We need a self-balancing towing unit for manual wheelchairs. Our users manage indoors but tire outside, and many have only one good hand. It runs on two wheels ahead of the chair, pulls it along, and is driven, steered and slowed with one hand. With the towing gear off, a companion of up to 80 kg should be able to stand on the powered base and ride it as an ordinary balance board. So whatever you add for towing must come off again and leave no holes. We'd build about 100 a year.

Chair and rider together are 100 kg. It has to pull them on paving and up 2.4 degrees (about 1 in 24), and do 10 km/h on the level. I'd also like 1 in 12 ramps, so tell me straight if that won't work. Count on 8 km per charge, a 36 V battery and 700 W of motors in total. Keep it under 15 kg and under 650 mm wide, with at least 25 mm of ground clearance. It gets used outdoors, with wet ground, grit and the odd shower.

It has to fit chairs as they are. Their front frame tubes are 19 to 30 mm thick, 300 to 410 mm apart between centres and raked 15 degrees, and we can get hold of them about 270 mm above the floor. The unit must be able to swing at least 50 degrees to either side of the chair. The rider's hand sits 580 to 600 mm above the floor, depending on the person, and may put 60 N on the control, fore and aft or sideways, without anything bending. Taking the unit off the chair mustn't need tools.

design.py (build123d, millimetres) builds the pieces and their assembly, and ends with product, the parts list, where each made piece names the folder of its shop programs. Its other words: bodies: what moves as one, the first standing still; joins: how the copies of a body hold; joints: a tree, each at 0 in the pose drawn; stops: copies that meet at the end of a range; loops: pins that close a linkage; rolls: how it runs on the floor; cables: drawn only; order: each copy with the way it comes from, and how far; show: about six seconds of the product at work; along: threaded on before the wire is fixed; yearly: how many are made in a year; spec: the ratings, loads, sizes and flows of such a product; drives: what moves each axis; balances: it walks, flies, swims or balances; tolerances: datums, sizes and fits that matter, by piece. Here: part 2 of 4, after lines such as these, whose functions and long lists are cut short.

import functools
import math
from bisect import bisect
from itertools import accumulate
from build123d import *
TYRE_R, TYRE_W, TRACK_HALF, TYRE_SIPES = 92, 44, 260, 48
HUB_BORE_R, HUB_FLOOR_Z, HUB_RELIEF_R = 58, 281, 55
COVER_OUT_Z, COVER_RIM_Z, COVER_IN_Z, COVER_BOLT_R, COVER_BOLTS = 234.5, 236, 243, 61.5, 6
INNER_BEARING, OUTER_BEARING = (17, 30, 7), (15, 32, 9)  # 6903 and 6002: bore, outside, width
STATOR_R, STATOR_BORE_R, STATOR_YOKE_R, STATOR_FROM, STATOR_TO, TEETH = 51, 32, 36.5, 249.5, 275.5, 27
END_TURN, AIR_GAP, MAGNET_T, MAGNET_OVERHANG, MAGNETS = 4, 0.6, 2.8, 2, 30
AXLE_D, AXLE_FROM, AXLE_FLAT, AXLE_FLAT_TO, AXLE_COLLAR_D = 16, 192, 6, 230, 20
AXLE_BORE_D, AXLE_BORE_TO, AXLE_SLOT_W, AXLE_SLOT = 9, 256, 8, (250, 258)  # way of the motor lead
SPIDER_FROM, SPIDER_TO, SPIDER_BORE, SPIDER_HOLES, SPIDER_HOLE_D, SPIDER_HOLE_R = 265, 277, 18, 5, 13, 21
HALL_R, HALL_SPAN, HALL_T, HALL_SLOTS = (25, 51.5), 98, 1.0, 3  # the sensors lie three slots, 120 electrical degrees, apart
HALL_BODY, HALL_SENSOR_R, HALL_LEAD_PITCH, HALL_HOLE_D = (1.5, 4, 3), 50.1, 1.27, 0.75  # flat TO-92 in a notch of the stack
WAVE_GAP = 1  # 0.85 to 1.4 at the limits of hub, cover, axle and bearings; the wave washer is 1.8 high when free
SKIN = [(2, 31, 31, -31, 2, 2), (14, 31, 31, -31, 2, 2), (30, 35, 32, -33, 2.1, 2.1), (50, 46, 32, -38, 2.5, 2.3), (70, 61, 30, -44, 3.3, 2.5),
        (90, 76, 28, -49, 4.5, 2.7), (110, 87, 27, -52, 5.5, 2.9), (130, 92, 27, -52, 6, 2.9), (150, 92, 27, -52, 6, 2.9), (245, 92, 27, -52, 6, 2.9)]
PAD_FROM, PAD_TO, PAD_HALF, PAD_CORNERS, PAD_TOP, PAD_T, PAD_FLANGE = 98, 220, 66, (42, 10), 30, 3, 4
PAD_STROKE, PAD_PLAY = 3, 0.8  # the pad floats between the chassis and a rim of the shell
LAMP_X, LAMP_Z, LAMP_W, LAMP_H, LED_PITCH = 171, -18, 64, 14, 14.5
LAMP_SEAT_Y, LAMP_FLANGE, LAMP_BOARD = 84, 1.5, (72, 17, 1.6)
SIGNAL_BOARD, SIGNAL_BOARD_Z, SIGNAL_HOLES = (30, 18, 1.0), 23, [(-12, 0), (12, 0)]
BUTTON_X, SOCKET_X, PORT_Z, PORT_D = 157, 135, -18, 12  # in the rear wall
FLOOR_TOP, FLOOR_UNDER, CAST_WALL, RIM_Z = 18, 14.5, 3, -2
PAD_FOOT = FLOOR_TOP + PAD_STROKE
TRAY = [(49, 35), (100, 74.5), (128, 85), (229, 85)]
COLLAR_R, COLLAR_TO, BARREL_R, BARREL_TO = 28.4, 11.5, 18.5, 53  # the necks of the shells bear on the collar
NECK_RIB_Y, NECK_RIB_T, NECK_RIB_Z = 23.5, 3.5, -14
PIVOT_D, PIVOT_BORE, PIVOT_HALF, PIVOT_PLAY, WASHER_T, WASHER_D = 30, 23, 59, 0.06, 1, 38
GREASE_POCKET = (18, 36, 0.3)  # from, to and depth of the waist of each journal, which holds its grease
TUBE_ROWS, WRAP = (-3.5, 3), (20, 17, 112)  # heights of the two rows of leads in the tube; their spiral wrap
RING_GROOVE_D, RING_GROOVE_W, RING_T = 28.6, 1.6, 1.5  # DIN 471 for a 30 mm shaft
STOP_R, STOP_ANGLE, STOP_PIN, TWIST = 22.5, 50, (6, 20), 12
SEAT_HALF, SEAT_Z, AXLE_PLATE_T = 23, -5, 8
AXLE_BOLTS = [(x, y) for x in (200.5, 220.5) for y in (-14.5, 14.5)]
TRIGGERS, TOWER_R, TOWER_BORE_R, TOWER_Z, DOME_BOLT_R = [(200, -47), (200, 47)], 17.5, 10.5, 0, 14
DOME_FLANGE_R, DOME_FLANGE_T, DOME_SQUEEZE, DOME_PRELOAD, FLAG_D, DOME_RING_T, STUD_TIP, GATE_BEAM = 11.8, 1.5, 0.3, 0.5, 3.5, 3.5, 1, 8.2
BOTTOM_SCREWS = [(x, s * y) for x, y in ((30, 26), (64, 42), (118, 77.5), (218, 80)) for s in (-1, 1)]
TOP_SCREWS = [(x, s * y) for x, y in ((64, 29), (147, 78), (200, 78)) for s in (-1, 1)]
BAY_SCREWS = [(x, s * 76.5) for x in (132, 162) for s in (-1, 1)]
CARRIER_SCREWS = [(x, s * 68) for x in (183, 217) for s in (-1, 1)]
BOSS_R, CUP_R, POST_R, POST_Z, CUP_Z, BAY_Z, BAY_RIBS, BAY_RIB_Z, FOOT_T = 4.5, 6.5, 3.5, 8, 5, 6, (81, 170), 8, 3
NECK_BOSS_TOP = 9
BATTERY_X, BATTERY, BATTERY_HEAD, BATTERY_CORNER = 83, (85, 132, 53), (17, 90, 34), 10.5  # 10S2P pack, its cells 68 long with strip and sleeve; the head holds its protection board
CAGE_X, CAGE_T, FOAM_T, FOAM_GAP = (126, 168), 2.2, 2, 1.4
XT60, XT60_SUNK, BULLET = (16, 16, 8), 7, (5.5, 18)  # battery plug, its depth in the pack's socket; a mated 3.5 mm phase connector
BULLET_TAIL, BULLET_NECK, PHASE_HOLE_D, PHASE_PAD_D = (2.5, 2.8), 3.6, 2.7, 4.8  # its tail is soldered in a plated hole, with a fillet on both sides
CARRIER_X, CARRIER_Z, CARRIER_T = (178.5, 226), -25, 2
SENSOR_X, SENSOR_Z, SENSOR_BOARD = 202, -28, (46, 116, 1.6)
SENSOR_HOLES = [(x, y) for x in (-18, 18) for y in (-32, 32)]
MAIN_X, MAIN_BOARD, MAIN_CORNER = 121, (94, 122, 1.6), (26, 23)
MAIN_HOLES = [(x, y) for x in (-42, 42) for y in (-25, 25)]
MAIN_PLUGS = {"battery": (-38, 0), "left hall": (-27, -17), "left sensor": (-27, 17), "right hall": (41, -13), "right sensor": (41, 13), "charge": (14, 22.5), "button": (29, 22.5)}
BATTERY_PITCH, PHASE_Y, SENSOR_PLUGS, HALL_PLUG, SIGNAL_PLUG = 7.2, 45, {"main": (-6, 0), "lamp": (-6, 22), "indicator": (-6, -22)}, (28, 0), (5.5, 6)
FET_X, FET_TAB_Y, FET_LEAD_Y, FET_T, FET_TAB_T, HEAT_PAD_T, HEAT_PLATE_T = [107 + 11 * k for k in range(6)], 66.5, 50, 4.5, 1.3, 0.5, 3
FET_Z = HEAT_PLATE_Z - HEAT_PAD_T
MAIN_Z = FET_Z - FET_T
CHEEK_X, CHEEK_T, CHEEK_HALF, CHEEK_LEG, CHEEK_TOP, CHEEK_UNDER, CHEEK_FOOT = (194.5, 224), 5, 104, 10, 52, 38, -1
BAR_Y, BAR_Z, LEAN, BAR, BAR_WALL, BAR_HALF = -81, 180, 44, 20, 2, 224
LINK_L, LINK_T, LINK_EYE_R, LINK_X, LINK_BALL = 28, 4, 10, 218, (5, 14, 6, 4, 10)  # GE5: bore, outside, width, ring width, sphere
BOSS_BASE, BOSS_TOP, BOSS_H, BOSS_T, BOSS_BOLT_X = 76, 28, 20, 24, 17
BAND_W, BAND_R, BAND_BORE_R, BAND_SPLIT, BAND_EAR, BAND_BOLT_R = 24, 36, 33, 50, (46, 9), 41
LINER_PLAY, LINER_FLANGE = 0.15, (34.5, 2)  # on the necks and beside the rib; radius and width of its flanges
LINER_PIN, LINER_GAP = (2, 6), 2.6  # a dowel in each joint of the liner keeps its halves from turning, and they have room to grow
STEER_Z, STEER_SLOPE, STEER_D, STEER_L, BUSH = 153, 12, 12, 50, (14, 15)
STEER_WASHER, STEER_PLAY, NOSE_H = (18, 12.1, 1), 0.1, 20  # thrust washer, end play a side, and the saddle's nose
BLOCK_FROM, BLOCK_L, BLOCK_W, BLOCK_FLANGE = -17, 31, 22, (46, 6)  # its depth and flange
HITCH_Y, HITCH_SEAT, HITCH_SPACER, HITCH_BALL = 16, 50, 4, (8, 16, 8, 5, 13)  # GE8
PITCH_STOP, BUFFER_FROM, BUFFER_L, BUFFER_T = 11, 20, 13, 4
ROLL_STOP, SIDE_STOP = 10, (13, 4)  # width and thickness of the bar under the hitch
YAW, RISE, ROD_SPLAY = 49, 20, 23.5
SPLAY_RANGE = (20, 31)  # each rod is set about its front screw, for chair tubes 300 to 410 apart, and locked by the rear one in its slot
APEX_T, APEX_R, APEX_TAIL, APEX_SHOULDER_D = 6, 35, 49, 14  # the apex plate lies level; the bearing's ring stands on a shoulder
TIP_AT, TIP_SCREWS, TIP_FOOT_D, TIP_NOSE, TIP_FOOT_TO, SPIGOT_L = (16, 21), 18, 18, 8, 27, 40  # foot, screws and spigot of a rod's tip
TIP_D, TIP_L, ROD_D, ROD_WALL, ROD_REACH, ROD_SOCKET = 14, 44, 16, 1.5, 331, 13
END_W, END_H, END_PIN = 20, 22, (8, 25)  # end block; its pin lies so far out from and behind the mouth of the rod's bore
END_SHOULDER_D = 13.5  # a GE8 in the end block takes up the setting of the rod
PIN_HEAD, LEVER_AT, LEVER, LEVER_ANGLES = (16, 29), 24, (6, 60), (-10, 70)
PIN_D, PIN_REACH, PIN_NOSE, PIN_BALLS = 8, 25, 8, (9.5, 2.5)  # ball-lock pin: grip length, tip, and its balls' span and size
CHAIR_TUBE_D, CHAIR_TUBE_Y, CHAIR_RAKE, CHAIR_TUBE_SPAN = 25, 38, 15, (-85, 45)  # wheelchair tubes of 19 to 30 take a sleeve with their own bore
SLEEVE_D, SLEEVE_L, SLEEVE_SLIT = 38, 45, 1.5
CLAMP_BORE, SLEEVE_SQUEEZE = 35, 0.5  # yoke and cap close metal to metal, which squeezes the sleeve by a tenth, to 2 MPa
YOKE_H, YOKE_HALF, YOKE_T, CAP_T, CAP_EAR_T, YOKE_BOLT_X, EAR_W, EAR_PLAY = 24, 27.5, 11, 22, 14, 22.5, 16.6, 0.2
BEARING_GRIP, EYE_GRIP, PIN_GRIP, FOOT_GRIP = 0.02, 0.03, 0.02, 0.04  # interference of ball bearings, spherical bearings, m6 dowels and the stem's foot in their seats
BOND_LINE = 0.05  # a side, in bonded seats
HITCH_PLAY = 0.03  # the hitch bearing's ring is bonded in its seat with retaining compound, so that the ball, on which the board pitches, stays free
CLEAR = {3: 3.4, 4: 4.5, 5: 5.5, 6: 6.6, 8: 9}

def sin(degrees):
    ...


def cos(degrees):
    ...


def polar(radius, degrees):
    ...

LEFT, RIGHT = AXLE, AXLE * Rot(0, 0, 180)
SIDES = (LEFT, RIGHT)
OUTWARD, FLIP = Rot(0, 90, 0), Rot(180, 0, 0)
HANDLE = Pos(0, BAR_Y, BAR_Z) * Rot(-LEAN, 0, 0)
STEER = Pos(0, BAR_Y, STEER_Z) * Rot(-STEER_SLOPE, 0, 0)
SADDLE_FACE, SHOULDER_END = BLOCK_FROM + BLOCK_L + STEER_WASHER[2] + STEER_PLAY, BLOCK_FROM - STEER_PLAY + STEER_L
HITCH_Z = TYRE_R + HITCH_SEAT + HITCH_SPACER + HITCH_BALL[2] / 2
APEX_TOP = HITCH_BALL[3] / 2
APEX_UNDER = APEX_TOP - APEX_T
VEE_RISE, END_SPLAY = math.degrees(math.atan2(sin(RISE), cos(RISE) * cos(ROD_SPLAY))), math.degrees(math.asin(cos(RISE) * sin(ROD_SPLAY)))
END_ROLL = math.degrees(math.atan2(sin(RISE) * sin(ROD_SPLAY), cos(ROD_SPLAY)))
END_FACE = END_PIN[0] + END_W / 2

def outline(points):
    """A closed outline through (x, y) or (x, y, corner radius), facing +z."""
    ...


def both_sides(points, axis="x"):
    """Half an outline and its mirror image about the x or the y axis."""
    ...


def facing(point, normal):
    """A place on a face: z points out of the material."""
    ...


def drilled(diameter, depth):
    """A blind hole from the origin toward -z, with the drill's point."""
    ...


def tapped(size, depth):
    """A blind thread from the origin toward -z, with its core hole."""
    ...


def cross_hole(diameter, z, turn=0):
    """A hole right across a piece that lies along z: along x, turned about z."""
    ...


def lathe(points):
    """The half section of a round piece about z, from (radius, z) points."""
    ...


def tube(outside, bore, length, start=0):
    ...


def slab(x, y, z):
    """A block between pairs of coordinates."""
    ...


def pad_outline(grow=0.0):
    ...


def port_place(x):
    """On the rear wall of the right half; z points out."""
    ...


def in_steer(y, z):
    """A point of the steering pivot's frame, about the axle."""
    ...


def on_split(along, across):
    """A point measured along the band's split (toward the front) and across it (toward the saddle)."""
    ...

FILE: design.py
def band_outline():
    reach, thick = BAND_EAR
    with BuildSketch() as sketch:
        Circle(BAND_R)
        add(outline([on_split(reach, 0), (*on_split(reach, -thick), 1), (*on_split(-reach, -thick), 1), on_split(-reach, 0)]))
        add(outline([on_split(60, 0), on_split(60, 60), on_split(-60, 60), on_split(-60, 0)]), mode=Mode.SUBTRACT)
        fillet([v for v in sketch.vertices() if abs(math.hypot(v.X, v.Y) - BAND_R) < 0.01 and abs(v.X * sin(BAND_SPLIT) + v.Y * cos(BAND_SPLIT) + thick) < 0.01], 3.1)
        Circle(BAND_BORE_R, mode=Mode.SUBTRACT)
    return sketch.sketch


def on_stop(side, along):
    """A point of a buffer's seat, so far from the hitch ball; side 1 is the rear. The seat lies as the apex plate does at its stop."""
    depth = BUFFER_T - APEX_UNDER
    return HITCH_Y + side * (along * cos(PITCH_STOP) - depth * sin(PITCH_STOP)), HITCH_Z - TYRE_R - along * sin(PITCH_STOP) - depth * cos(PITCH_STOP)


def saddle_outline():
    """From the front ear: the nose for the steering pivot, front buffer, hitch, rear buffer, and down to the rear ear."""
    reach, r, half, end = BAND_EAR[0], BAND_BORE_R + 6, NOSE_H / 2, BUFFER_FROM + BUFFER_L
    body = [on_split(reach, 0), (*in_steer(SHOULDER_END + 19, -half), 3.1), (*in_steer(SADDLE_FACE, -half), 1), (*in_steer(SADDLE_FACE, half), 1), (*in_steer(SHOULDER_END + 21, half), 3),
            (*on_stop(-1, end + 5), 3.1), (*on_stop(-1, 12), 1), (HITCH_Y - 8, HITCH_SEAT - SIDE_STOP[1], 3.1), (HITCH_Y + 8, HITCH_SEAT - SIDE_STOP[1], 3.1), (*on_stop(1, 12), 1), (*on_stop(1, end + 1.5), 1),
            (r, 16, 20), (r, -12, 4), (*on_split(-reach, 14), 2), on_split(-reach, 0)]
    with BuildSketch() as sketch:
        add(outline(body))
        Circle(BAND_BORE_R, mode=Mode.SUBTRACT)
    return sketch.sketch


def band_bolts(across):
    """The two screws that close the band; z points away from the saddle."""
    return [facing((0, *on_split(s * BAND_BOLT_R, across)), (0, *on_split(0, -1))) for s in (1, -1)]


def liner_pin(side):
    """In the middle of the saddle's bore (1) or the band's (-1); z points to the axle."""
    return facing((0, *on_split(0, side * BAND_BORE_R)), (0, *on_split(0, -side)))


def make_band():
    with BuildPart() as band:
        extrude(Plane.YZ * band_outline(), amount=BAND_W / 2, both=True)
        with Locations(*band_bolts(0)):
            Cylinder(CLEAR[4] / 2, 2 * BAND_EAR[1], mode=Mode.SUBTRACT)
        with Locations(liner_pin(-1)):
            Cylinder((LINER_PIN[0] - PIN_GRIP) / 2, 2 * LINER_PIN[1], mode=Mode.SUBTRACT)
    return band.part


def steer_hole(y):
    return facing((0, *in_steer(y, 0)), (0, -cos(STEER_SLOPE), sin(STEER_SLOPE)))


def make_saddle():
    with BuildPart() as saddle:
        extrude(Plane.YZ * saddle_outline(), amount=BAND_W / 2, both=True)
        with Locations(*band_bolts(0)):
            add(tapped(4, 8.5), mode=Mode.SUBTRACT)
        with Locations(steer_hole(SHOULDER_END)):
            Cylinder(STEER_D / 2, STEER_L, align=(Align.CENTER, Align.CENTER, Align.MIN), mode=Mode.SUBTRACT)
            add(tapped(10, 18), mode=Mode.SUBTRACT)
        with Locations((0, HITCH_Y, HITCH_SEAT)):
            Hole(8 / 2, 26)
        with Locations(liner_pin(1)):
            add(drilled(LINER_PIN[0] - PIN_GRIP, LINER_PIN[1] - 1), mode=Mode.SUBTRACT)
    return saddle.part


def buffer_outline():
    return outline(both_sides([(-BAND_W / 2, BUFFER_L / 2, 1), (BAND_W / 2, BUFFER_L / 2, 1)]))


def make_pitch_buffer():
    with BuildPart() as buffer:
        extrude(buffer_outline(), amount=BUFFER_T)
    return buffer.part


def side_stop_outline():
    """So long that the apex plate comes down on its ends at the roll stop."""
    half = ((HITCH_SPACER + HITCH_BALL[2] / 2) * cos(ROLL_STOP) + APEX_UNDER) / sin(ROLL_STOP)
    return outline(both_sides([(-half, SIDE_STOP[0] / 2), (half, SIDE_STOP[0] / 2)]))


def make_side_stop():
    """A bar in the saddle's groove, clamped under the hitch; the origin is on its top."""
    with BuildPart() as stop:
        extrude(side_stop_outline(), amount=-SIDE_STOP[1])
        Hole(HITCH_SLEEVE[1] / 2)
    return stop.part


def liner_section():
    """From the rib, which stands in the gap between the necks, over the bore and a flange to the back."""
    rib, bore, groove = SKIN[0][0] - LINER_PLAY, SKIN[0][1] + LINER_PLAY, BAND_W / 2 + 0.05
    flange, end = LINER_FLANGE[0], BAND_W / 2 + LINER_FLANGE[1]
    return [(COLLAR_R + 1, rib), (bore, rib), (bore, end - 0.5), (bore + 0.5, end), (flange, end), (flange, groove), (BAND_BORE_R, groove)]


def make_band_liner():
    """Half a ring that runs on both necks; its flanges straddle the band."""
    with BuildPart() as liner:
        revolve(lathe(both_sides(liner_section())), Axis.Z)
        split(bisect_by=Plane((0, LINER_GAP / 2, 0), z_dir=(0, 1, 0)))
    return liner.part


def under_bar(y, t):
    """A point of the handle's frame, in the steering pivot's."""
    p = (STEER.inverse() * HANDLE * Pos(0, y, t)).position
    return p.Y, p.Z


def block_flange_outline():
    return outline([under_bar(s * BAR / 2, -BAR / 2 - depth) for s, depth in ((-1, 0), (1, 0), (1, BLOCK_FLANGE[1]), (-1, BLOCK_FLANGE[1]))])


def block_outline():
    r, rear = BLOCK_W / 2, BLOCK_FROM + BLOCK_L
    corner = under_bar(BAR / 2 + 4.5, -BAR / 2)
    return outline([under_bar(-BAR / 2, -BAR / 2), (*corner, 6.1), (rear, corner[1], 1), (rear, -r, 1), (BLOCK_FROM, -r, 1), (BLOCK_FROM, r, 6.1), under_bar(-BAR / 2, -BAR / 2 - BLOCK_FLANGE[1])])


def block_bolts():
    return [STEER.inverse() * HANDLE * Pos(s * BOSS_BOLT_X, 0, -BAR / 2 - BLOCK_FLANGE[1]) * FLIP for s in (-1, 1)]


def make_pivot_block():
    with BuildPart() as block:
        extrude(Plane.YZ * block_outline(), amount=BLOCK_W / 2, both=True)
        extrude(Plane.YZ * block_flange_outline(), amount=BLOCK_FLANGE[0] / 2, both=True)
        Cylinder(BUSH[0] / 2, 3 * BLOCK_L, rotation=(90, 0, 0), mode=Mode.SUBTRACT)
        with Locations(*block_bolts()):
            Hole(CLEAR[6] / 2, BLOCK_FLANGE[1])
    return block.part


def make_shoulder_screw():
    """ISO 7379, 12 x 50 with an M10 thread; the origin is the end of its shoulder."""
    r = STEER_D / 2 - 0.02
    with BuildPart() as screw:
        revolve(lathe([(0, -16), (4.4, -16), (5, -15.4), (5, 0), (r, 0), (r, STEER_L), (9, STEER_L), (9, STEER_L + 8), (8, STEER_L + 9), (0, STEER_L + 9)]), Axis.Z)
        with BuildSketch(Plane.XY.offset(STEER_L + 9)):
            RegularPolygon(3, 6, major_radius=False)
        extrude(amount=-5, mode=Mode.SUBTRACT)
    return screw.part


# outside, bore and length of the turned spacers
LONG_SPACER = (8, 5.2, LINK_X - LINK_BALL[2] / 2 - CHEEK_X[0] - CHEEK_T)
SHORT_SPACER = (8, 5.2, CHEEK_X[1] - LINK_X - LINK_BALL[2] / 2)
HITCH_SLEEVE = (11, 8.2, HITCH_SPACER)


def make_spacer(sizes):
    with BuildPart() as spacer:
        add(tube(*sizes))
        chamfer(spacer.edges().filter_by(GeomType.CIRCLE).group_by(SortBy.RADIUS)[-1].sort_by(Axis.Z)[-1], 0.3)
    return spacer.part


# ================================================================ tow frame
def lock_screw(side, splay=ROD_SPLAY):
    """The rear screw of a rod's tip, on the apex plate."""
    x, y = polar(TIP_SCREWS, 90 - splay)
    return side * (TIP_AT[0] + x), TIP_AT[1] + y


def apex_outline():
    """A disc that covers both buffers at any yaw, and a wing with a slot for each rod."""
    with BuildSketch() as sketch:
        Circle(APEX_R)
        add(outline([*both_sides([(APEX_R, 0), (APEX_R, APEX_TAIL, 10), (15, APEX_TAIL, 6)], "y")[:3], (0, APEX_R - 1, 8), (-15, APEX_TAIL, 6), (-APEX_R, APEX_TAIL, 10), (-APEX_R, 0)]))
        for s in (-1, 1):
            SlotArc(Edge.make_three_point_arc(*[lock_screw(s, splay) for splay in (SPLAY_RANGE[0], ROD_SPLAY, SPLAY_RANGE[1])]), CLEAR[6], mode=Mode.SUBTRACT)
    return sketch.sketch


def make_apex_plate():
    with BuildPart() as plate:
        extrude(Plane.XY.offset(APEX_UNDER) * apex_outline(), amount=APEX_T)
        with Locations((0, 0, APEX_TOP)):
            CounterBoreHole(APEX_SHOULDER_D / 2, (HITCH_BALL[1] + HITCH_PLAY) / 2, HITCH_BALL[3])
        with Locations(*[facing((s * TIP_AT[0], TIP_AT[1], APEX_UNDER), (0, 0, -1)) for s in (-1, 1)]):
            CounterSinkHole(CLEAR[6] / 2, 1.12 * 6, counter_sink_angle=90)
    return plate.part


def rod_tip_outside():
    """z runs back along the rod from the front screw: foot, neck, and the spigot that is bonded and pinned in the tube."""
    foot, r, spigot, end = TIP_FOOT_D / 2, TIP_D / 2, ROD_D / 2 - ROD_WALL - 0.1, TIP_L + SPIGOT_L
    return [(foot - 1, -TIP_NOSE), (foot, 1 - TIP_NOSE), (foot, TIP_FOOT_TO), (r, TIP_FOOT_TO + 5), (r, TIP_L), (spigot, TIP_L), (spigot, end - 0.5), (spigot - 0.5, end)]


ROD_PINS, TIP_SOLE = (TIP_L + 7, ROD_REACH + ROD_SOCKET / 2), Rot(-90 - RISE, 0, 0)


def make_rod_tip():
    """Its foot is mitred to stand on the level plate, and tapped for two screws."""
    outside = rod_tip_outside()
    with BuildPart() as tip:
        revolve(lathe([(0, outside[0][1]), *outside, (0, outside[-1][1])]), Axis.Z)
        split(bisect_by=Plane(TIP_SOLE), keep=Keep.BOTTOM)
        with Locations(TIP_SOLE, TIP_SOLE * Pos(0, -TIP_SCREWS, 0)):
            Hole(6 / 2)
        add(cross_hole(4 - PIN_GRIP, ROD_PINS[0]), mode=Mode.SUBTRACT)
    return tip.part


def rod_holes(side):
    """Place and turn of the holes for the tip's and the end block's dowel; side 1 is the left."""
    return list(zip(ROD_PINS, (0, 90 + side * END_ROLL)))


def tow_rod(side):
    with BuildPart() as rod:
        add(tube(ROD_D, ROD_D - 2 * ROD_WALL, ROD_REACH + ROD_SOCKET - TIP_L, TIP_L))
        add([cross_hole(4, z, turn) for z, turn in rod_holes(side)], mode=Mode.SUBTRACT)
    return rod.part


def make_tow_rod_left():
    return tow_rod(1)


def make_tow_rod_right():
    return tow_rod(-1)


def end_block_outline():
    """The origin is the mouth of the rod's bore."""
    mouth, rear = polar(END_W / 2, -END_SPLAY), END_PIN[1] + END_H / 2
    return outline([(-mouth[0], -mouth[1], 1), (*mouth, 1), (END_FACE, END_PIN[1] - END_H / 2, 3), (END_FACE, rear, 2), (END_FACE - END_W, rear, 2), (END_FACE - END_W, END_PIN[1] - 2, 6)])


END_DOWEL = polar(ROD_SOCKET / 2, 90 - END_SPLAY)


def make_end_block():
    with BuildPart() as block:
        extrude(end_block_outline(), amount=END_H / 2, both=True)
        with Locations(facing((0, 0, 0), (*polar(-1, 90 - END_SPLAY), 0))):
            add(drilled(ROD_D + 0.2, ROD_SOCKET), mode=Mode.SUBTRACT)
        with Locations(END_DOWEL):
            Hole((4 - PIN_GRIP) / 2)
        with Locations(facing((END_FACE, END_PIN[1], 0), (1, 0, 0))):
            CounterBoreHole(END_SHOULDER_D / 2, (HITCH_BALL[1] - EYE_GRIP) / 2, HITCH_BALL[3])
    return block.part


def make_release_pin():
    """Ball-lock pin with a lever handle, about the face under its head; the button lets the two balls in."""
    r, (head, length), (span, ball), tip = PIN_D / 2 - 0.03, PIN_HEAD, PIN_BALLS, -PIN_REACH - PIN_NOSE
    with BuildPart() as pin:
        revolve(lathe([(0, tip), (r - 1, tip), (r, tip + 1), (r, 0), (head / 2, 0), (head / 2, length, 1.5), (3.5, length), (3.5, length + 3, 1), (0, length + 3)]), Axis.Z)
        with Locations(*[(s * (span - ball) / 2, 0, -PIN_REACH - ball / 2 + 0.1) for s in (-1, 1)]):
            Sphere(ball / 2)
        with Locations((0, 0, LEVER_AT)):
            Cylinder(LEVER[0] / 2, LEVER[1] - head, rotation=(-90, 0, 0), align=(Align.CENTER, Align.CENTER, Align.MIN))
        with Locations((0, LEVER[1] - head + 1, LEVER_AT)):
            Sphere(LEVER[0] / 2 + 1.5)
    return pin.part


def clamp_half(half):
    """An outline about the chair's tube, less the bore for the sleeve."""
    with BuildSketch() as sketch:
        with Locations((0, CHAIR_TUBE_Y)):
            add(outline(both_sides(half, "y")))
            Circle(CLAMP_BORE / 2, mode=Mode.SUBTRACT)
    return sketch.sketch


def yoke_outline():
    return clamp_half([(YOKE_HALF, 0, 0.5), (YOKE_HALF, -YOKE_T, 2), (EAR_W / 2, -CAP_T, 3.1), (EAR_W / 2, -CHAIR_TUBE_Y - 10, 2)])


def clamp_cap_outline():
    """A half shell with two ears, on which the screws' heads lie low."""
    return clamp_half([(YOKE_HALF, 0, 0.5), (YOKE_HALF, CAP_EAR_T, 0.5), (16, CAP_EAR_T, 3.1), (8, CAP_T, 8)])


def make_clamp_yoke():
    with BuildPart() as yoke:
        extrude(yoke_outline(), amount=YOKE_H / 2, both=True)
        add(cross_hole(PIN_D, 0), mode=Mode.SUBTRACT)
        with Locations(*[(s * YOKE_BOLT_X, CHAIR_TUBE_Y - YOKE_T, 0) for s in (-1, 1)]):
            Cylinder(5 / 2, 2 * YOKE_T, rotation=(90, 0, 0), mode=Mode.SUBTRACT)
    return yoke.part


def sleeve_section():
    """A collar that the clamp squeezes, and a skirt below it that guards the chair's tube."""
    bore, collar, step = CHAIR_TUBE_D / 2 - 0.1, CLAMP_BORE / 2 + SLEEVE_SQUEEZE, -YOKE_H / 2 - 0.5
    return [(bore, 1 - step), (collar, 1 - step), (collar, step), (SLEEVE_D / 2, step), (SLEEVE_D / 2 - 1, step - SLEEVE_L, 2), (bore, step - SLEEVE_L)]


def make_clamp_sleeve():
    """Slit along one side, so that it opens round the tube of a closed frame."""
    with BuildPart() as sleeve:
        revolve(lathe(sleeve_section()), Axis.Z)
        add(slab((0, SLEEVE_D), (-SLEEVE_SLIT / 2, SLEEVE_SLIT / 2), (-2 * SLEEVE_L, YOKE_H)), mode=Mode.SUBTRACT)
    return sleeve.part


def make_clamp_cap():
    with BuildPart() as cap:
        extrude(clamp_cap_outline(), amount=YOKE_H / 2, both=True)
        with Locations(*[(s * YOKE_BOLT_X, CHAIR_TUBE_Y + CAP_T, 0) for s in (-1, 1)]):
            Cylinder(CLEAR[5] / 2, 2 * CAP_T, rotation=(90, 0, 0), mode=Mode.SUBTRACT)
    return cap.part


# ================================================================ inside the wheel
def axle_outside():
    """From the clamped end: seat of the inner bearing, collar, knurled seat of the spider, seat of the outer bearing."""
    r, inner, outer, collar, seat = AXLE_D / 2 - 0.02, INNER_BEARING[0] / 2, OUTER_BEARING[0] / 2, AXLE_COLLAR_D / 2, SPIDER_BORE / 2 + 0.025
    end = HUB_FLOOR_Z + OUTER_BEARING[2] - 0.5
    return [(r - 0.5, AXLE_FROM), (r, AXLE_FROM + 0.5), (r, COVER_OUT_Z - 1), (inner, COVER_OUT_Z), (inner, COVER_IN_Z), (collar, COVER_IN_Z), (collar, SPIDER_FROM),
            (seat, SPIDER_FROM), (seat, SPIDER_TO), (seat - 0.3, SPIDER_TO + 1), (seat - 0.3, HUB_FLOOR_Z - WAVE_GAP), (outer, HUB_FLOOR_Z - WAVE_GAP), (outer, end - 0.5), (outer - 0.5, end)]


def make_axle():
    outside = axle_outside()
    with BuildPart() as axle:
        revolve(lathe([(0, AXLE_FROM), *outside, (0, outside[-1][1])]), Axis.Z)
        with Locations(facing((0, 0, AXLE_FROM), (0, 0, -1))):
            add(drilled(AXLE_BORE_D, AXLE_BORE_TO - AXLE_FROM), mode=Mode.SUBTRACT)
        add(slab((AXLE_FLAT, AXLE_D), (-AXLE_D, AXLE_D), (AXLE_FROM, AXLE_FLAT_TO)), mode=Mode.SUBTRACT)
        with BuildSketch(Plane.YZ.offset(-1)):
            with Locations((0, sum(AXLE_SLOT) / 2)):
                SlotCenterToCenter(AXLE_SLOT[1] - AXLE_SLOT[0], AXLE_SLOT_W, rotation=90)
        extrude(amount=AXLE_D, mode=Mode.SUBTRACT)
    return axle.part


def spider_outside():
    r = STATOR_BORE_R - BOND_LINE
    return [(r - 0.5, SPIDER_FROM), (r, SPIDER_FROM + 0.5), (r, STATOR_TO), (r + 1.5, STATOR_TO), (r + 1.5, SPIDER_TO)]


def spider_inside():
    r = SPIDER_BORE / 2
    return [(r + 0.4, SPIDER_FROM), (r, SPIDER_FROM + 0.4), (r, SPIDER_TO)]


def spider_holes():
    return [polar(SPIDER_HOLE_R, 360 * k / SPIDER_HOLES) for k in range(SPIDER_HOLES)]


def make_stator_spider():
    with BuildPart() as spider:
        revolve(lathe([*spider_outside(), *spider_inside()[::-1]]), Axis.Z)
        with Locations(*[(*p, SPIDER_TO) for p in spider_holes()]):
            Hole(SPIDER_HOLE_D / 2)
    return spider.part


TOOTH_W, SHOE_T, COIL_W = 4.4, 2, 8.2
HALL_ANGLES = [k * HALL_SLOTS * 360 / TEETH for k in (-1, 0, 1)]
HALL_SEATS = [Rot(0, 0, angle) * Pos(HALL_SENSOR_R, 0, 0) for angle in HALL_ANGLES]


def make_stator():
    """Laminated stack of the frameless motor; three slot mouths are notched for the Hall sensors, which fixes their timing."""
    with BuildPart() as stator:
        with BuildSketch(Plane.XY.offset(STATOR_FROM)):
            Circle(STATOR_R)
            slot = both_sides([polar(STATOR_YOKE_R, 180 / TEETH - 3.5), polar(STATOR_R - SHOE_T, 180 / TEETH - 2.6), (STATOR_R - SHOE_T, 1), (STATOR_R + 1, 1)])
            with PolarLocations(0, TEETH):
                add(outline(slot), mode=Mode.SUBTRACT)
            Circle(STATOR_BORE_R, mode=Mode.SUBTRACT)
        extrude(amount=STATOR_TO - STATOR_FROM)
        thick, wide, high = HALL_BODY
        with Locations(*HALL_SEATS):
            add(slab((-thick / 2, thick), (-wide / 2 - BOND_LINE, wide / 2 + BOND_LINE), (STATOR_FROM, STATOR_FROM + high + 1.5)), mode=Mode.SUBTRACT)
    return stator.part


def make_winding():
    """One coil on each tooth, and the ring of wire that joins them."""
    length, inner, outer = STATOR_TO - STATOR_FROM, STATOR_YOKE_R + 0.2, STATOR_R - SHOE_T - 0.5
    with BuildPart() as coil:
        with BuildSketch(Plane.YZ.offset(inner)):
            with Locations((0, (STATOR_FROM + STATOR_TO) / 2)):
                RectangleRounded(COIL_W, length + 2 * END_TURN, 3)
                Rectangle(TOOTH_W + 0.2, length, mode=Mode.SUBTRACT)
        extrude(amount=outer - inner)
    with BuildPart() as winding:
        add(tube(2 * inner + 2, 2 * STATOR_BORE_R + 2, END_TURN - 1, STATOR_FROM - END_TURN + 0.5))
        with PolarLocations(0, TEETH, start_angle=180 / TEETH):
            add(coil.part)
    return winding.part


def make_magnet_ring():
    """Rotor of the frameless motor: magnets bonded in a steel ring."""
    face = STATOR_R + AIR_GAP
    with BuildPart() as ring:
        with BuildSketch(Plane.XY.offset(STATOR_FROM - MAGNET_OVERHANG)):
            Circle(HUB_BORE_R - BOND_LINE)
            Circle(face, mode=Mode.SUBTRACT)
            with PolarLocations(face, MAGNETS):
                Rectangle(2 * MAGNET_T, 0.8, mode=Mode.SUBTRACT)
        extrude(amount=STATOR_TO - STATOR_FROM + 2 * MAGNET_OVERHANG)
    return ring.part


def hall_outline():
    with BuildSketch() as sketch:
        Circle(HALL_R[1])
        Circle(HALL_R[0], mode=Mode.SUBTRACT)
        add(outline([(0, 0), polar(90, -HALL_SPAN / 2), polar(90, HALL_SPAN / 2)]), mode=Mode.INTERSECT)
    return sketch.sketch


def make_hall_board():
    with BuildPart() as board:
        extrude(hall_outline(), amount=HALL_T)
        with Locations(*[seat * Pos(0, k * HALL_LEAD_PITCH, 0) for seat in HALL_SEATS for k in (-1, 0, 1)]):
            Hole(HALL_HOLE_D / 2)
    return board.part


def make_hall_sensor():
    """About the end of the stack; its three leads go back past the end turns and through the board."""
    thick, wide, high = HALL_BODY
    with BuildPart() as sensor:
        add(slab((-thick / 2, thick / 2), (-wide / 2, wide / 2), (0.5, 0.5 + high)))
        for y in (-HALL_LEAD_PITCH, 0, HALL_LEAD_PITCH):
            add(slab((-0.2, 0.2), (y - 0.2, y + 0.2), (-END_TURN - HALL_T - 1, 1)))
    return sensor.part


# ================================================================ chassis and pivot
def tray_outline(inset=0.0):
    (x0, y0), (x1, y1), (x2, y2), (x3, y3) = TRAY
    return outline(both_sides([(x0 + inset, y0 - 0.5 * inset), (x1 + 0.55 * inset, y1 - 0.85 * inset, 20 - inset), (x2 + 0.2 * inset, y2 - inset, 30 - inset), (x3 - inset, y3 - inset, 5 - inset)]))


def stop_slot():
    """The curved slot in the collar, in y and z; the other half's pin ends the twist at its ends."""
    with BuildSketch() as sketch:
        with BuildLine() as path:
            CenterArc((0, 0), STOP_R, -90 - STOP_ANGLE - TWIST + 0.38, 2 * (TWIST - 0.38))
        SlotArc(path.line.edges()[0], STOP_PIN[0] + 0.3)
    return sketch.sketch


WINDOW_HALF = WASHER_D / 2 + 1  # the floor is open over the thrust washer and the retaining ring
STOP_AT = polar(STOP_R, -90 + STOP_ANGLE)
LEAD_WINDOWS, LEAD_WINDOW = [(41.5, s * 26.5) for s in (-1, 1)], (11, 5.5)


def dome_bolts():
    return [(x + dx, y + dy) for x, y in TRIGGERS for dx, dy in (polar(DOME_BOLT_R, a) for a in (0, 120, 240))]


def casting(stock=0.0):
    """The chassis as cast; stock stands on the faces that are machined."""
    collar, fillet_r = WASHER_T / 2 - stock, 1.5
    with BuildPart() as chassis:
        extrude(Plane.XY.offset(RIM_Z) * tray_outline(), amount=FLOOR_TOP - RIM_Z)
        with BuildPart(mode=Mode.PRIVATE) as room:
            extrude(Plane.XY.offset(RIM_Z) * tray_outline(CAST_WALL), amount=FLOOR_UNDER - RIM_Z)
            fillet(room.edges().group_by(Axis.Z)[-1], fillet_r)
        add(room.part, mode=Mode.SUBTRACT)
        extrude(Plane.XY.offset(RIM_Z) * outline(both_sides([(TRAY[0][0] + CAST_WALL, WINDOW_HALF), (BARREL_TO + 13, WINDOW_HALF, 3)])), amount=FLOOR_TOP - RIM_Z, mode=Mode.SUBTRACT)
        # neck: collar, barrel, web, bulkhead, gussets and ribs
        revolve(outline([(collar, 0), (collar, COLLAR_R + stock), (COLLAR_TO, COLLAR_R + stock), (COLLAR_TO, BARREL_R), (TRAY[0][0], BARREL_R), (TRAY[0][0], WASHER_D / 2 + 0.5),
                         (BARREL_TO + stock, WASHER_D / 2 + 0.5), (BARREL_TO + stock, 0)]), Axis.X)
        extrude(Plane.XY.offset(RIM_Z) * outline(both_sides([(COLLAR_TO - 1, 26), (24, 27.5), (36, 32), (TRAY[0][0] + 1, TRAY[0][1] - 0.5)])), amount=-2 * RIM_Z)
        extrude(Plane.YZ.offset(TRAY[0][0]) * outline(both_sides([(TRAY[0][1] - 2, RIM_Z), (13, -16)], "y")), amount=CAST_WALL)
        front, back = TRAY[0][0], TRAY[0][0] + CAST_WALL
        gusset = outline([(24, -RIM_Z), (24, RIM_Z), (37, RIM_Z), (front, NECK_RIB_Z), (back, NECK_RIB_Z), (back, FLOOR_TOP), (front, FLOOR_TOP)])
        rib = outline([(front, NECK_RIB_Z), (back + 3, NECK_RIB_Z), (BAY_RIBS[0] - 9, BAY_RIB_Z), (BAY_RIBS[0], BAY_RIB_Z), (BAY_RIBS[0], FLOOR_TOP), (front, FLOOR_TOP)])
        for s in (-1, 1):
            for face, thickness in ((gusset, NECK_RIB_Y - 16), (rib, NECK_RIB_T)):
                extrude(Plane.XZ.offset(s * NECK_RIB_Y) * face, amount=thickness, dir=(0, s, 0))
        with BuildSketch(Plane.XY.offset(RIM_Z)):
            with Locations(*LEAD_WINDOWS):
                RectangleRounded(*LEAD_WINDOW, 2)
        extrude(amount=-2 * RIM_Z, mode=Mode.SUBTRACT)
        # ribs at both ends of the bay, axle seat, trigger towers and bosses
        for x, half in zip(BAY_RIBS, (58, TRAY[3][1] - 1)):
            add(slab((x - 1.5, x + 1.5), (-half, half), (BAY_RIB_Z, FLOOR_TOP)))
        for y in (-SEAT_HALF + 1.5, SEAT_HALF - 1.5):
            add(slab((BAY_RIBS[1], AXLE_FROM + 1), (y - 1.5, y + 1.5), (RIM_Z, FLOOR_TOP)))
        add(slab((AXLE_FROM, TRAY[3][0]), (-SEAT_HALF, SEAT_HALF), (SEAT_Z - stock, FLOOR_TOP)))
        for places, radius, face in ((TRIGGERS, TOWER_R, TOWER_Z), (BOTTOM_SCREWS[2:], BOSS_R, RIM_Z), (BAY_SCREWS, BOSS_R, BAY_Z), (CARRIER_SCREWS, BOSS_R, TOWER_Z), (TOP_SCREWS, CUP_R, CUP_Z)):
            with BuildSketch(Plane.XY.offset(face)):
                with Locations(*places):
                    Circle(radius)
                for x, y in places:
                    if abs(y) + radius > TRAY[3][1] - CAST_WALL - 2:  # a boss beside the wall runs into it
                        with Locations((x, y + math.copysign(radius, y))):
                            Rectangle(2 * radius, 2 * radius)
                add(tray_outline(1), mode=Mode.INTERSECT)
            extrude(amount=FLOOR_TOP - face)
        for x, y in TOP_SCREWS[:2]:
            add(slab((x - CUP_R, x + CUP_R), (math.copysign(NECK_RIB_Y - 1, y), y), (CUP_Z, FLOOR_TOP)))
        with BuildSketch(Plane.XY.offset(RIM_Z)):
            with Locations(*BOTTOM_SCREWS[:2]):
                Circle(BOSS_R)
        extrude(amount=NECK_BOSS_TOP - RIM_Z)
        for places, radius, floor in ((TRIGGERS, TOWER_BORE_R, TOWER_Z), (TOP_SCREWS, POST_R + 0.5, POST_Z)):
            with BuildSketch(Plane.XY.offset(floor)):
                with Locations(*places):
                    Circle(radius)
            extrude(amount=FLOOR_TOP - floor, mode=Mode.SUBTRACT)
        # the axle's groove, pockets between its bolts, and the pivot bore
        groove = AXLE_D / 2 - stock
        with BuildSketch(Plane.YZ.offset(AXLE_FROM)):
            with Locations((0, -10)):
                SlotCenterToCenter(20, 2 * groove, rotation=90)
        extrude(amount=TRAY[3][0] - AXLE_FROM, mode=Mode.SUBTRACT)
        with BuildSketch(Plane.XY.offset(FLOOR_UNDER)):
            with Locations(*[((AXLE_BOLTS[0][0] + AXLE_BOLTS[2][0]) / 2, y) for _, y in AXLE_BOLTS[:2]]):
                RectangleRounded(6, 9, 2)
        extrude(amount=-25, mode=Mode.SUBTRACT)
        Cylinder(PIVOT_D / 2 - stock, 2 * (BARREL_TO + 5), rotation=(0, 90, 0), mode=Mode.SUBTRACT)
    return chassis.part


# holes drilled from below: thread, places, face and depth (none: through)
CHASSIS_THREADS = [(8, AXLE_BOLTS, SEAT_Z, None), (4, BOTTOM_SCREWS[:2], RIM_Z, None), (4, BOTTOM_SCREWS[2:], RIM_Z, 11), (4, BAY_SCREWS, BAY_Z, None),
                   (3, CARRIER_SCREWS, TOWER_Z, 8), (3, dome_bolts(), TOWER_Z, 8)]

def make_chassis():
    with BuildPart() as chassis:
        add(casting())
        for size, places, face, depth in CHASSIS_THREADS:
            with Locations(*[facing((x, y, face), (0, 0, -1)) for x, y in places]):
                add(tapped(size, depth) if depth else drilled(size, FLOOR_TOP - face), mode=Mode.SUBTRACT)
        with Locations(*[(x, y, POST_Z) for x, y in TOP_SCREWS]):
            Hole(2, FOOT_T)
        extrude(Plane.YZ * stop_slot(), amount=COLLAR_TO, mode=Mode.SUBTRACT)
        with Locations((0, *STOP_AT)):
            Cylinder((STOP_PIN[0] - PIN_GRIP) / 2, 2 * COLLAR_TO, rotation=(0, 90, 0), mode=Mode.SUBTRACT)
    return chassis.part


RING_X = BARREL_TO + WASHER_T + 0.1


def make_pivot_tube():
    r, groove, bore = (PIVOT_D - PIVOT_PLAY) / 2, RING_GROOVE_D / 2, PIVOT_BORE / 2
    start, end, depth = GREASE_POCKET
    half = [(r, start), (r - depth, start), (r - depth, end), (r, end), (r, RING_X), (groove, RING_X), (groove, RING_X + RING_GROOVE_W), (r, RING_X + RING_GROOVE_W), (r, PIVOT_HALF - 1), (r - 1, PIVOT_HALF), (bore + 0.8, PIVOT_HALF), (bore, PIVOT_HALF - 0.8)]
    with BuildPart() as pivot:
        revolve(lathe(both_sides(half)), Axis.Z)
    return pivot.part


def make_grommet():
    """Lines the mouth of the pivot tube; the origin is the tube's end."""
    bore, seat = WRAP[0] / 2 - 0.3, PIVOT_BORE / 2 + 0.3
    with BuildPart() as grommet:
        revolve(lathe([(bore, -6), (seat, -6), (seat, 0), (seat + 1.5, 0), (seat + 1.5, 1.5), (bore, 1.5, 1)]), Axis.Z)
    return grommet.part


def make_axle_grommet():
    """Grips the motor lead where it leaves the axle; the origin is the axle's end."""
    bore, seat = 3.4, AXLE_BORE_D / 2 + 0.2
    with BuildPart() as grommet:
        revolve(lathe([(bore, 6), (seat, 6), (seat, 0), (AXLE_FLAT - 0.2, 0), (AXLE_FLAT - 0.2, -1.5), (bore, -1.5, 1)]), Axis.Z)
    return grommet.part


def make_lead_grommet():
    """Lines the window in the web that the indicator's lead goes through."""
    length, width = LEAD_WINDOW
    with BuildPart() as grommet:
        with BuildSketch(Plane.XY.offset(-RIM_Z)):
            RectangleRounded(length + 0.4, width + 0.3, 2.1)
        extrude(amount=2 * RIM_Z - 1)
        with BuildSketch(Plane.XY.offset(-RIM_Z)):
            RectangleRounded(length + 2.5, width + 0.3, 2.1)
        extrude(amount=1.2)
        with BuildSketch():
            RectangleRounded(length - 2, width - 1.8, 1.2)
        extrude(amount=5, both=True, mode=Mode.SUBTRACT)
    return grommet.part


def make_retaining_ring():
    """DIN 471, 30 x 1.5."""
    with BuildPart() as ring:
        with BuildSketch():
            with Locations((0.7, 0)):
                Circle(RING_GROOVE_D / 2 + 2.8)
            with Locations((-RING_GROOVE_D / 2 - 2.2, -3.5), (-RING_GROOVE_D / 2 - 2.2, 3.5)):
                Circle(2.4)
                Circle(1, mode=Mode.SUBTRACT)
            Circle(RING_GROOVE_D / 2, mode=Mode.SUBTRACT)
            with Locations((-RING_GROOVE_D / 2, 0)):
                Rectangle(12, 2, mode=Mode.SUBTRACT)
        extrude(amount=RING_T)
    return ring.part


def axle_plate_outline():
    return outline(both_sides([(AXLE_FROM - 1, SEAT_HALF + 2, 3), (TRAY[3][0] + 0.5, SEAT_HALF + 2, 3)]))


def make_axle_plate():
    with BuildPart() as plate:
        extrude(axle_plate_outline(), amount=AXLE_PLATE_T)
        with Locations(*AXLE_BOLTS):
            Hole(CLEAR[8] / 2)
    return plate.part


# ================================================================ pad sensing
def make_pad_plate():
    """Ribbed plate under the foot pad; its two studs rest on the domes."""
    top = PAD_TOP - PAD_T
    with BuildPart() as plate:
        with BuildSketch(Plane.XY.offset(PAD_FOOT + 0.5)):
            with Locations(((PAD_FROM + PAD_TO) / 2, 0)):
                with GridLocations(22, 1, 5, 1):
                    Rectangle(1.6, 2 * PAD_HALF)
                with GridLocations(1, 23.5, 1, 5):
                    Rectangle(PAD_TO - PAD_FROM, 1.6)
            add(pad_outline(-PAD_T - 0.3), mode=Mode.INTERSECT)
        extrude(amount=top - PAD_FOOT - 0.5)
        extrude(Plane.XY.offset(top) * pad_outline(-PAD_T - 0.3), amount=-2.5)
        with Locations(*TRIGGERS):
            add(make_stud())
    return plate.part


def make_stud():
    """The collar stops on the chassis when the pad is down."""
    with BuildPart() as stud:
        revolve(lathe([(0, STUD_TIP), (4, STUD_TIP), (5, STUD_TIP + 1), (5, PAD_FOOT), (TOWER_BORE_R + 2.5, PAD_FOOT), (TOWER_BORE_R + 2.5, PAD_TOP - PAD_T), (0, PAD_TOP - PAD_T)]), Axis.Z)
    return stud.part


# the pad's stroke takes the flag's tip from 1.5 above the gate's beam to 1.5 below it
DOME_TOP = STUD_TIP + DOME_PRELOAD
FLAG_TIP = SENSOR_Z + GATE_BEAM + PAD_STROKE / 2 + DOME_PRELOAD


def dome_section():
    """Boss under the stud, springy cone, flange, and the flag that blocks the light gate."""
    under, tip = TOWER_Z - DOME_FLANGE_T, FLAG_D / 2
    return [(0, DOME_TOP), (5, DOME_TOP), (9.2, TOWER_Z), (DOME_FLANGE_R, TOWER_Z), (DOME_FLANGE_R, under), (9.6, under), (8.8, TOWER_Z - 1), (5, DOME_TOP - 1.1), (4.6, DOME_TOP - 7),
            (tip + 0.5, DOME_TOP - 9), (tip, FLAG_TIP), (0, FLAG_TIP)]


def make_trigger_dome():
    with BuildPart() as dome:
        revolve(lathe(dome_section()), Axis.Z)
    return dome.part


def make_dome_ring():
    with BuildPart() as ring:
        recess, grip = DOME_FLANGE_R - 1.8, TOWER_Z - DOME_FLANGE_T + DOME_SQUEEZE
        revolve(lathe([(TOWER_R, TOWER_Z), (DOME_FLANGE_R + 0.2, TOWER_Z), (DOME_FLANGE_R + 0.2, grip), (recess, grip), (recess, TOWER_Z - DOME_RING_T), (TOWER_R, TOWER_Z - DOME_RING_T)]), Axis.Z)
        with PolarLocations(DOME_BOLT_R, 3):
            Hole(CLEAR[3] / 2)
    return ring.part


def make_sensor_carrier():
    """A bridge under the axle clamp, on four wells; the light gates stand up through its windows."""
    half = CARRIER_SCREWS[1][1] + BOSS_R + 0.5
    stands = [(SENSOR_X + x, y) for x, y in SENSOR_HOLES]
    with BuildPart() as carrier:
        extrude(Plane.XY.offset(CARRIER_Z) * outline(both_sides([(CARRIER_X[0] - 0.5, half, 5), (CARRIER_X[1], half, 5)])), amount=CARRIER_T)
        with BuildSketch(Plane.XY.offset(CARRIER_Z)):
            with Locations(*CARRIER_SCREWS):
                Circle(BOSS_R + 0.3)
            with Locations(*[((CARRIER_SCREWS[0][0] + CARRIER_SCREWS[2][0]) / 2, y + math.copysign(2, y)) for _, y in CARRIER_SCREWS[:2]]):
                Rectangle(CARRIER_SCREWS[2][0] - CARRIER_SCREWS[0][0], CARRIER_T)
        extrude(amount=TOWER_Z - CARRIER_Z)
        with BuildSketch(Plane.XY.offset(SENSOR_Z)):
            with Locations(*stands):
                Circle(3.2)
        extrude(amount=10)
        with BuildSketch(Plane.XY.offset(SENSOR_Z)):
            with Locations(*CARRIER_SCREWS):
                Circle(3.2)
            with Locations(*TRIGGERS):
                RectangleRounded(18, 11, 2)
        extrude(amount=TOWER_Z - FOOT_T - SENSOR_Z, mode=Mode.SUBTRACT)
        for places, diameter in ((CARRIER_SCREWS, CLEAR[3]), (stands, 2.4)):
            with Locations(*places):
                Hole(diameter / 2)
    return carrier.part


# ================================================================ boards, battery and fittings
def plain_board(shape, thickness, holes=(), diameter=3.2):
    with BuildPart() as board:
        extrude(shape, amount=thickness)
        if holes:
            with Locations(*holes):
                Hole(diameter / 2)
    return board.part


def board_outline(sizes):
    return outline(both_sides([(-sizes[0] / 2, sizes[1] / 2, 2), (sizes[0] / 2, sizes[1] / 2, 2)]))


def main_outline():
    x, y = MAIN_BOARD[0] / 2, MAIN_BOARD[1] / 2
    return outline(both_sides([(-x, y - MAIN_CORNER[1]), (MAIN_CORNER[0] - x, y), (x, y, 2)]))


def make_main_board():
    with BuildPart() as board:
        add(plain_board(main_outline(), MAIN_BOARD[2], MAIN_HOLES))
        with Locations(*[(MAIN_PLUGS["battery"][0], s * BATTERY_PITCH / 2) for s in (-1, 1)]):
            Hole(2.7 / 2)
        with Locations(*[(x, s * PHASE_Y) for x in PHASE_X for s in (-1, 1)]):
            Hole(PHASE_HOLE_D / 2)
    return board.part


def make_light_gate():
    """Slotted ITR9608: the dome's flag comes down between its two towers."""
    with BuildPart() as gate:
        extrude(Plane.XZ * outline(both_sides([(6.5, 0), (6.5, 10.8), (2.5, 10.8), (2.5, 2.7)], "y")), amount=3, both=True)
    return gate.part


def make_sensor_board():
    return plain_board(board_outline(SENSOR_BOARD), SENSOR_BOARD[2], SENSOR_HOLES)


def make_lamp_board():
    return plain_board(board_outline(LAMP_BOARD), LAMP_BOARD[2])


def make_indicator_board():
    return plain_board(board_outline(SIGNAL_BOARD), SIGNAL_BOARD[2], SIGNAL_HOLES, 2.4)


FET_SCREWS = [(x, s * FET_TAB_Y) for s in (-1, 1) for x in FET_X]
PHASE_X = [(a + b) / 2 - MAIN_X for a, b in zip(FET_X[::2], FET_X[1::2])]
MAIN_SCREWS = [(MAIN_X + x, y) for x, y in MAIN_HOLES]


def heat_plate_outline():
    edge, ear, end = FET_TAB_Y + 4, BAY_SCREWS[1][1] + 4.5, BAY_RIBS[1] - 2
    return outline(both_sides([(73, 43, 3), (102, edge, 3), (126, edge, 2), (126, ear, 3), (138, ear, 3), (138, edge, 2), (156, edge, 2), (156, ear, 3), (end, ear, 3)]))


def make_heat_plate():
    with BuildPart() as plate:
        extrude(heat_plate_outline(), amount=HEAT_PLATE_T)
        for places, diameter in ((BAY_SCREWS, CLEAR[4]), (FET_SCREWS + MAIN_SCREWS, 3)):
            with Locations(*places):
                Hole(diameter / 2)
    return plate.part


def heat_pad_outline():
    return outline([(FET_X[0] - 5.5, FET_TAB_Y - 14, 1), (FET_X[-1] + 5.5, FET_TAB_Y - 14, 1), (FET_X[-1] + 5.5, FET_TAB_Y + 3.5, 1), (FET_X[0] - 5.5, FET_TAB_Y + 3.5, 1)])


def make_insulating_pad():
    with BuildPart() as pad:
        extrude(heat_pad_outline(), amount=HEAT_PAD_T)
        with Locations(*[(x, FET_TAB_Y) for x in FET_X]):
            Hole(1.6)
    return pad.part


def make_transistor():
    """TO-220 on its tab, about the tab's hole; the leads point to -y and bend up to the board."""
    reach = FET_LEAD_Y - FET_TAB_Y
    with BuildPart() as fet:
        add(slab((-5, 5), (-12.8, 2.8), (0, FET_TAB_T)))
        add(slab((-5, 5), (-12.8, -3.6), (0, FET_T)))
        Hole(1.9)
        for x in (-2.54, 0, 2.54):
            add(slab((x - 0.4, x + 0.4), (reach, -12), (2.4, 2.9)))
            add(slab((x - 0.4, x + 0.4), (reach - 0.25, reach + 0.25), (2.4, FET_T)))
    return fet.part


def make_insulating_bush():
    with BuildPart() as bush:
        revolve(lathe([(1.55, -1.1), (1.85, -1.1), (1.85, 0), (3, 0), (3, 1.2), (1.55, 1.2)]), Axis.Z)
    return bush.part


def battery_corner(grow=0.0):
    """The lower corner of the pack: rows of seven, six and seven 18650 cells that lie along x."""
    return BATTERY[1] / 2 + grow, FLOOR_UNDER - BATTERY[2] - grow, BATTERY_CORNER + grow


def make_battery():
    cells = BATTERY_X + BATTERY_HEAD[0]
    with BuildPart() as pack:
        extrude(Plane.YZ.offset(cells) * outline(both_sides([(BATTERY[1] / 2, FLOOR_UNDER, BATTERY_CORNER), battery_corner()], "y")), amount=BATTERY[0] - BATTERY_HEAD[0])
        fillet([e for e in pack.edges() if abs(e.position_at(0).X - e.position_at(1).X) < 0.01], 1.5)
        extrude(Plane.YZ.offset(BATTERY_X) * outline(both_sides([(BATTERY_HEAD[1] / 2, FLOOR_UNDER, 4), (BATTERY_HEAD[1] / 2, FLOOR_UNDER - BATTERY_HEAD[2], 6)], "y")), amount=BATTERY_HEAD[0] + 2)
        extrude(Plane.YZ.offset(BATTERY_X) * plug_face(-0.02), amount=XT60_SUNK, mode=Mode.SUBTRACT)
    return pack.part


def plug_face(grow=0.0):
    """XT60, keyed by its two cut corners; it lies in line with the battery lead."""
    y, z, low = XT60[1] / 2 + grow, TUBE_ROWS[1] + XT60[2] / 2 + grow, TUBE_ROWS[1] - XT60[2] / 2 - grow
    return outline([(-y, low), (y - 2.5, low), (y, low + 2.5), (y, z - 2.5), (y - 2.5, z), (-y, z)])


def make_battery_plug():
    with BuildPart() as plug:
        extrude(Plane.YZ.offset(BATTERY_X + XT60_SUNK) * plug_face(), amount=-XT60[0])
        with Locations(*[(BATTERY_X, s * BATTERY_PITCH / 2, TUBE_ROWS[1]) for s in (-1, 1)]):
            Cylinder(1.7, 2 * XT60[0], rotation=(0, 90, 0), mode=Mode.SUBTRACT)
    return plug.part


def make_phase_connector():
    """Socket with its tail through the board, plug on the lead, and the plug's sleeve."""
    r, length, neck, (tail, sunk) = BULLET[0] / 2, BULLET[1], BULLET_NECK / 2, BULLET_TAIL
    with BuildPart() as connector:
        revolve(lathe([(0, -sunk), (tail / 2 - 0.3, -sunk), (tail / 2, 0.3 - sunk), (tail / 2, 0), (neck, 0), (neck, 2), (r, 3), (r, length - 2), (r - 1, length), (0, length)]), Axis.Z)
    return connector.part


def make_battery_pad():
    """Foam tape inside the cage; it takes up the scatter of the pack's size."""
    with BuildPart() as pad:
        for grow, top, mode in ((FOAM_GAP, BAY_Z - FOOT_T, Mode.ADD), (FOAM_GAP - FOAM_T, BAY_Z, Mode.SUBTRACT)):
            extrude(Plane.YZ.offset(CAGE_X[0]) * outline(both_sides([(BATTERY[1] / 2 + grow, top), battery_corner(grow)], "y")), amount=CAGE_X[1] - CAGE_X[0], mode=mode)
    return pad.part


def make_battery_cage():
    half, foot = BATTERY[1] / 2 + FOAM_GAP, BAY_SCREWS[1][1] + 3.8
    with BuildPart() as cage:
        outer = both_sides([(foot, BAY_Z), (foot, BAY_Z - FOOT_T), (half + CAGE_T, BAY_Z - FOOT_T, 1), battery_corner(FOAM_GAP + CAGE_T)], "y")
        extrude(Plane.YZ.offset(CAGE_X[0]) * outline(outer), amount=CAGE_X[1] - CAGE_X[0])
        extrude(Plane.YZ.offset(CAGE_X[0]) * outline(both_sides([(half, FLOOR_UNDER), battery_corner(FOAM_GAP)], "y")), amount=CAGE_X[1] - CAGE_X[0], mode=Mode.SUBTRACT)
        with BuildSketch(Plane.XY.offset(-8)):
            with Locations((sum(CAGE_X) / 2, 0)):
                with GridLocations(18, 1, 2, 1):
                    RectangleRounded(12, 70, 3)
                with GridLocations(18, 116, 2, 2):
                    RectangleRounded(12, 32, 3)
        extrude(amount=-40, mode=Mode.SUBTRACT)
        with Locations(*[(x, y, BAY_Z) for x, y in TOP_SCREWS[2:4]]):
            Box(2 * CUP_R + 2, 24, 2 * FOOT_T + 6, mode=Mode.SUBTRACT)
        with Locations(*[(x, y, BAY_Z) for x, y in BAY_SCREWS]):
            Hole(CLEAR[4] / 2, FOOT_T)
    return cage.part


def port(bore):
    """Body of a fitting for a 12 mm panel hole; the panel's face is z = 0."""
    with BuildPart() as body:
        face = [(bore / 2, 2), (bore / 2, -5), (0, -5)] if bore else [(4.5, 2), (4.5, 2.8), (0, 3)]
        revolve(lathe([(0, -16), (4.5, -16), (4.5, -11), (PORT_D / 2, -11), (PORT_D / 2, 0), (7.5, 0), (7.5, 1.2), (6.7, 2), *face]), Axis.Z)
        if bore:
            with Locations((0, 0, -5)):
                with PolarLocations(2.3, 3):
                    Cylinder(0.6, 5, align=(Align.CENTER, Align.CENTER, Align.MIN))
    return body.part


def make_socket_cap():
    """Stretched over the flange of the charge socket; it keeps spray off the pins."""
    with BuildPart() as cap:
        revolve(lathe([(7.4, 0.2), (8.8, 0.2), (8.8, 3.5, 1), (0, 3.5), (0, 2), (7.4, 2)]), Axis.Z)
    return cap.part


def make_port_nut():
    with BuildPart() as nut:
        with BuildSketch():
            RegularPolygon(7, 6, major_radius=False)
            Circle(PORT_D / 2, mode=Mode.SUBTRACT)
        extrude(amount=2.5)
    return nut.part


# ================================================================ places
WHEELS = [side * OUTWARD for side in SIDES]
FRONTS = (-1, 1)
ALONG = Rot(-90, 0, 0)
LAMPS = [LEFT, LEFT * Pos(-2 * LAMP_X, 0, 0)]
LAMP_BOARDS = [lamp * Pos(LAMP_X, LAMP_FLANGE + LAMP_BOARD[2] - LAMP_SEAT_Y, LAMP_Z) * Rot(90, 0, 0) for lamp in LAMPS]
PORTS = [RIGHT * port_place(x) for x in (BUTTON_X, SOCKET_X)]
FETS = [RIGHT * Pos(x, y, FET_Z) * FLIP * Rot(0, 0, 180 * (y > 0)) for x, y in FET_SCREWS]
NUT_SEAT = 0.82  # the corners of a port's nut bear on the hollow wall
PHASE_PADS = [RIGHT * Pos(MAIN_X + x, s * PHASE_Y, MAIN_Z - MAIN_BOARD[2]) * FLIP for s in (1, -1) for x in PHASE_X]
HALL_Z = STATOR_FROM - END_TURN - HALL_T
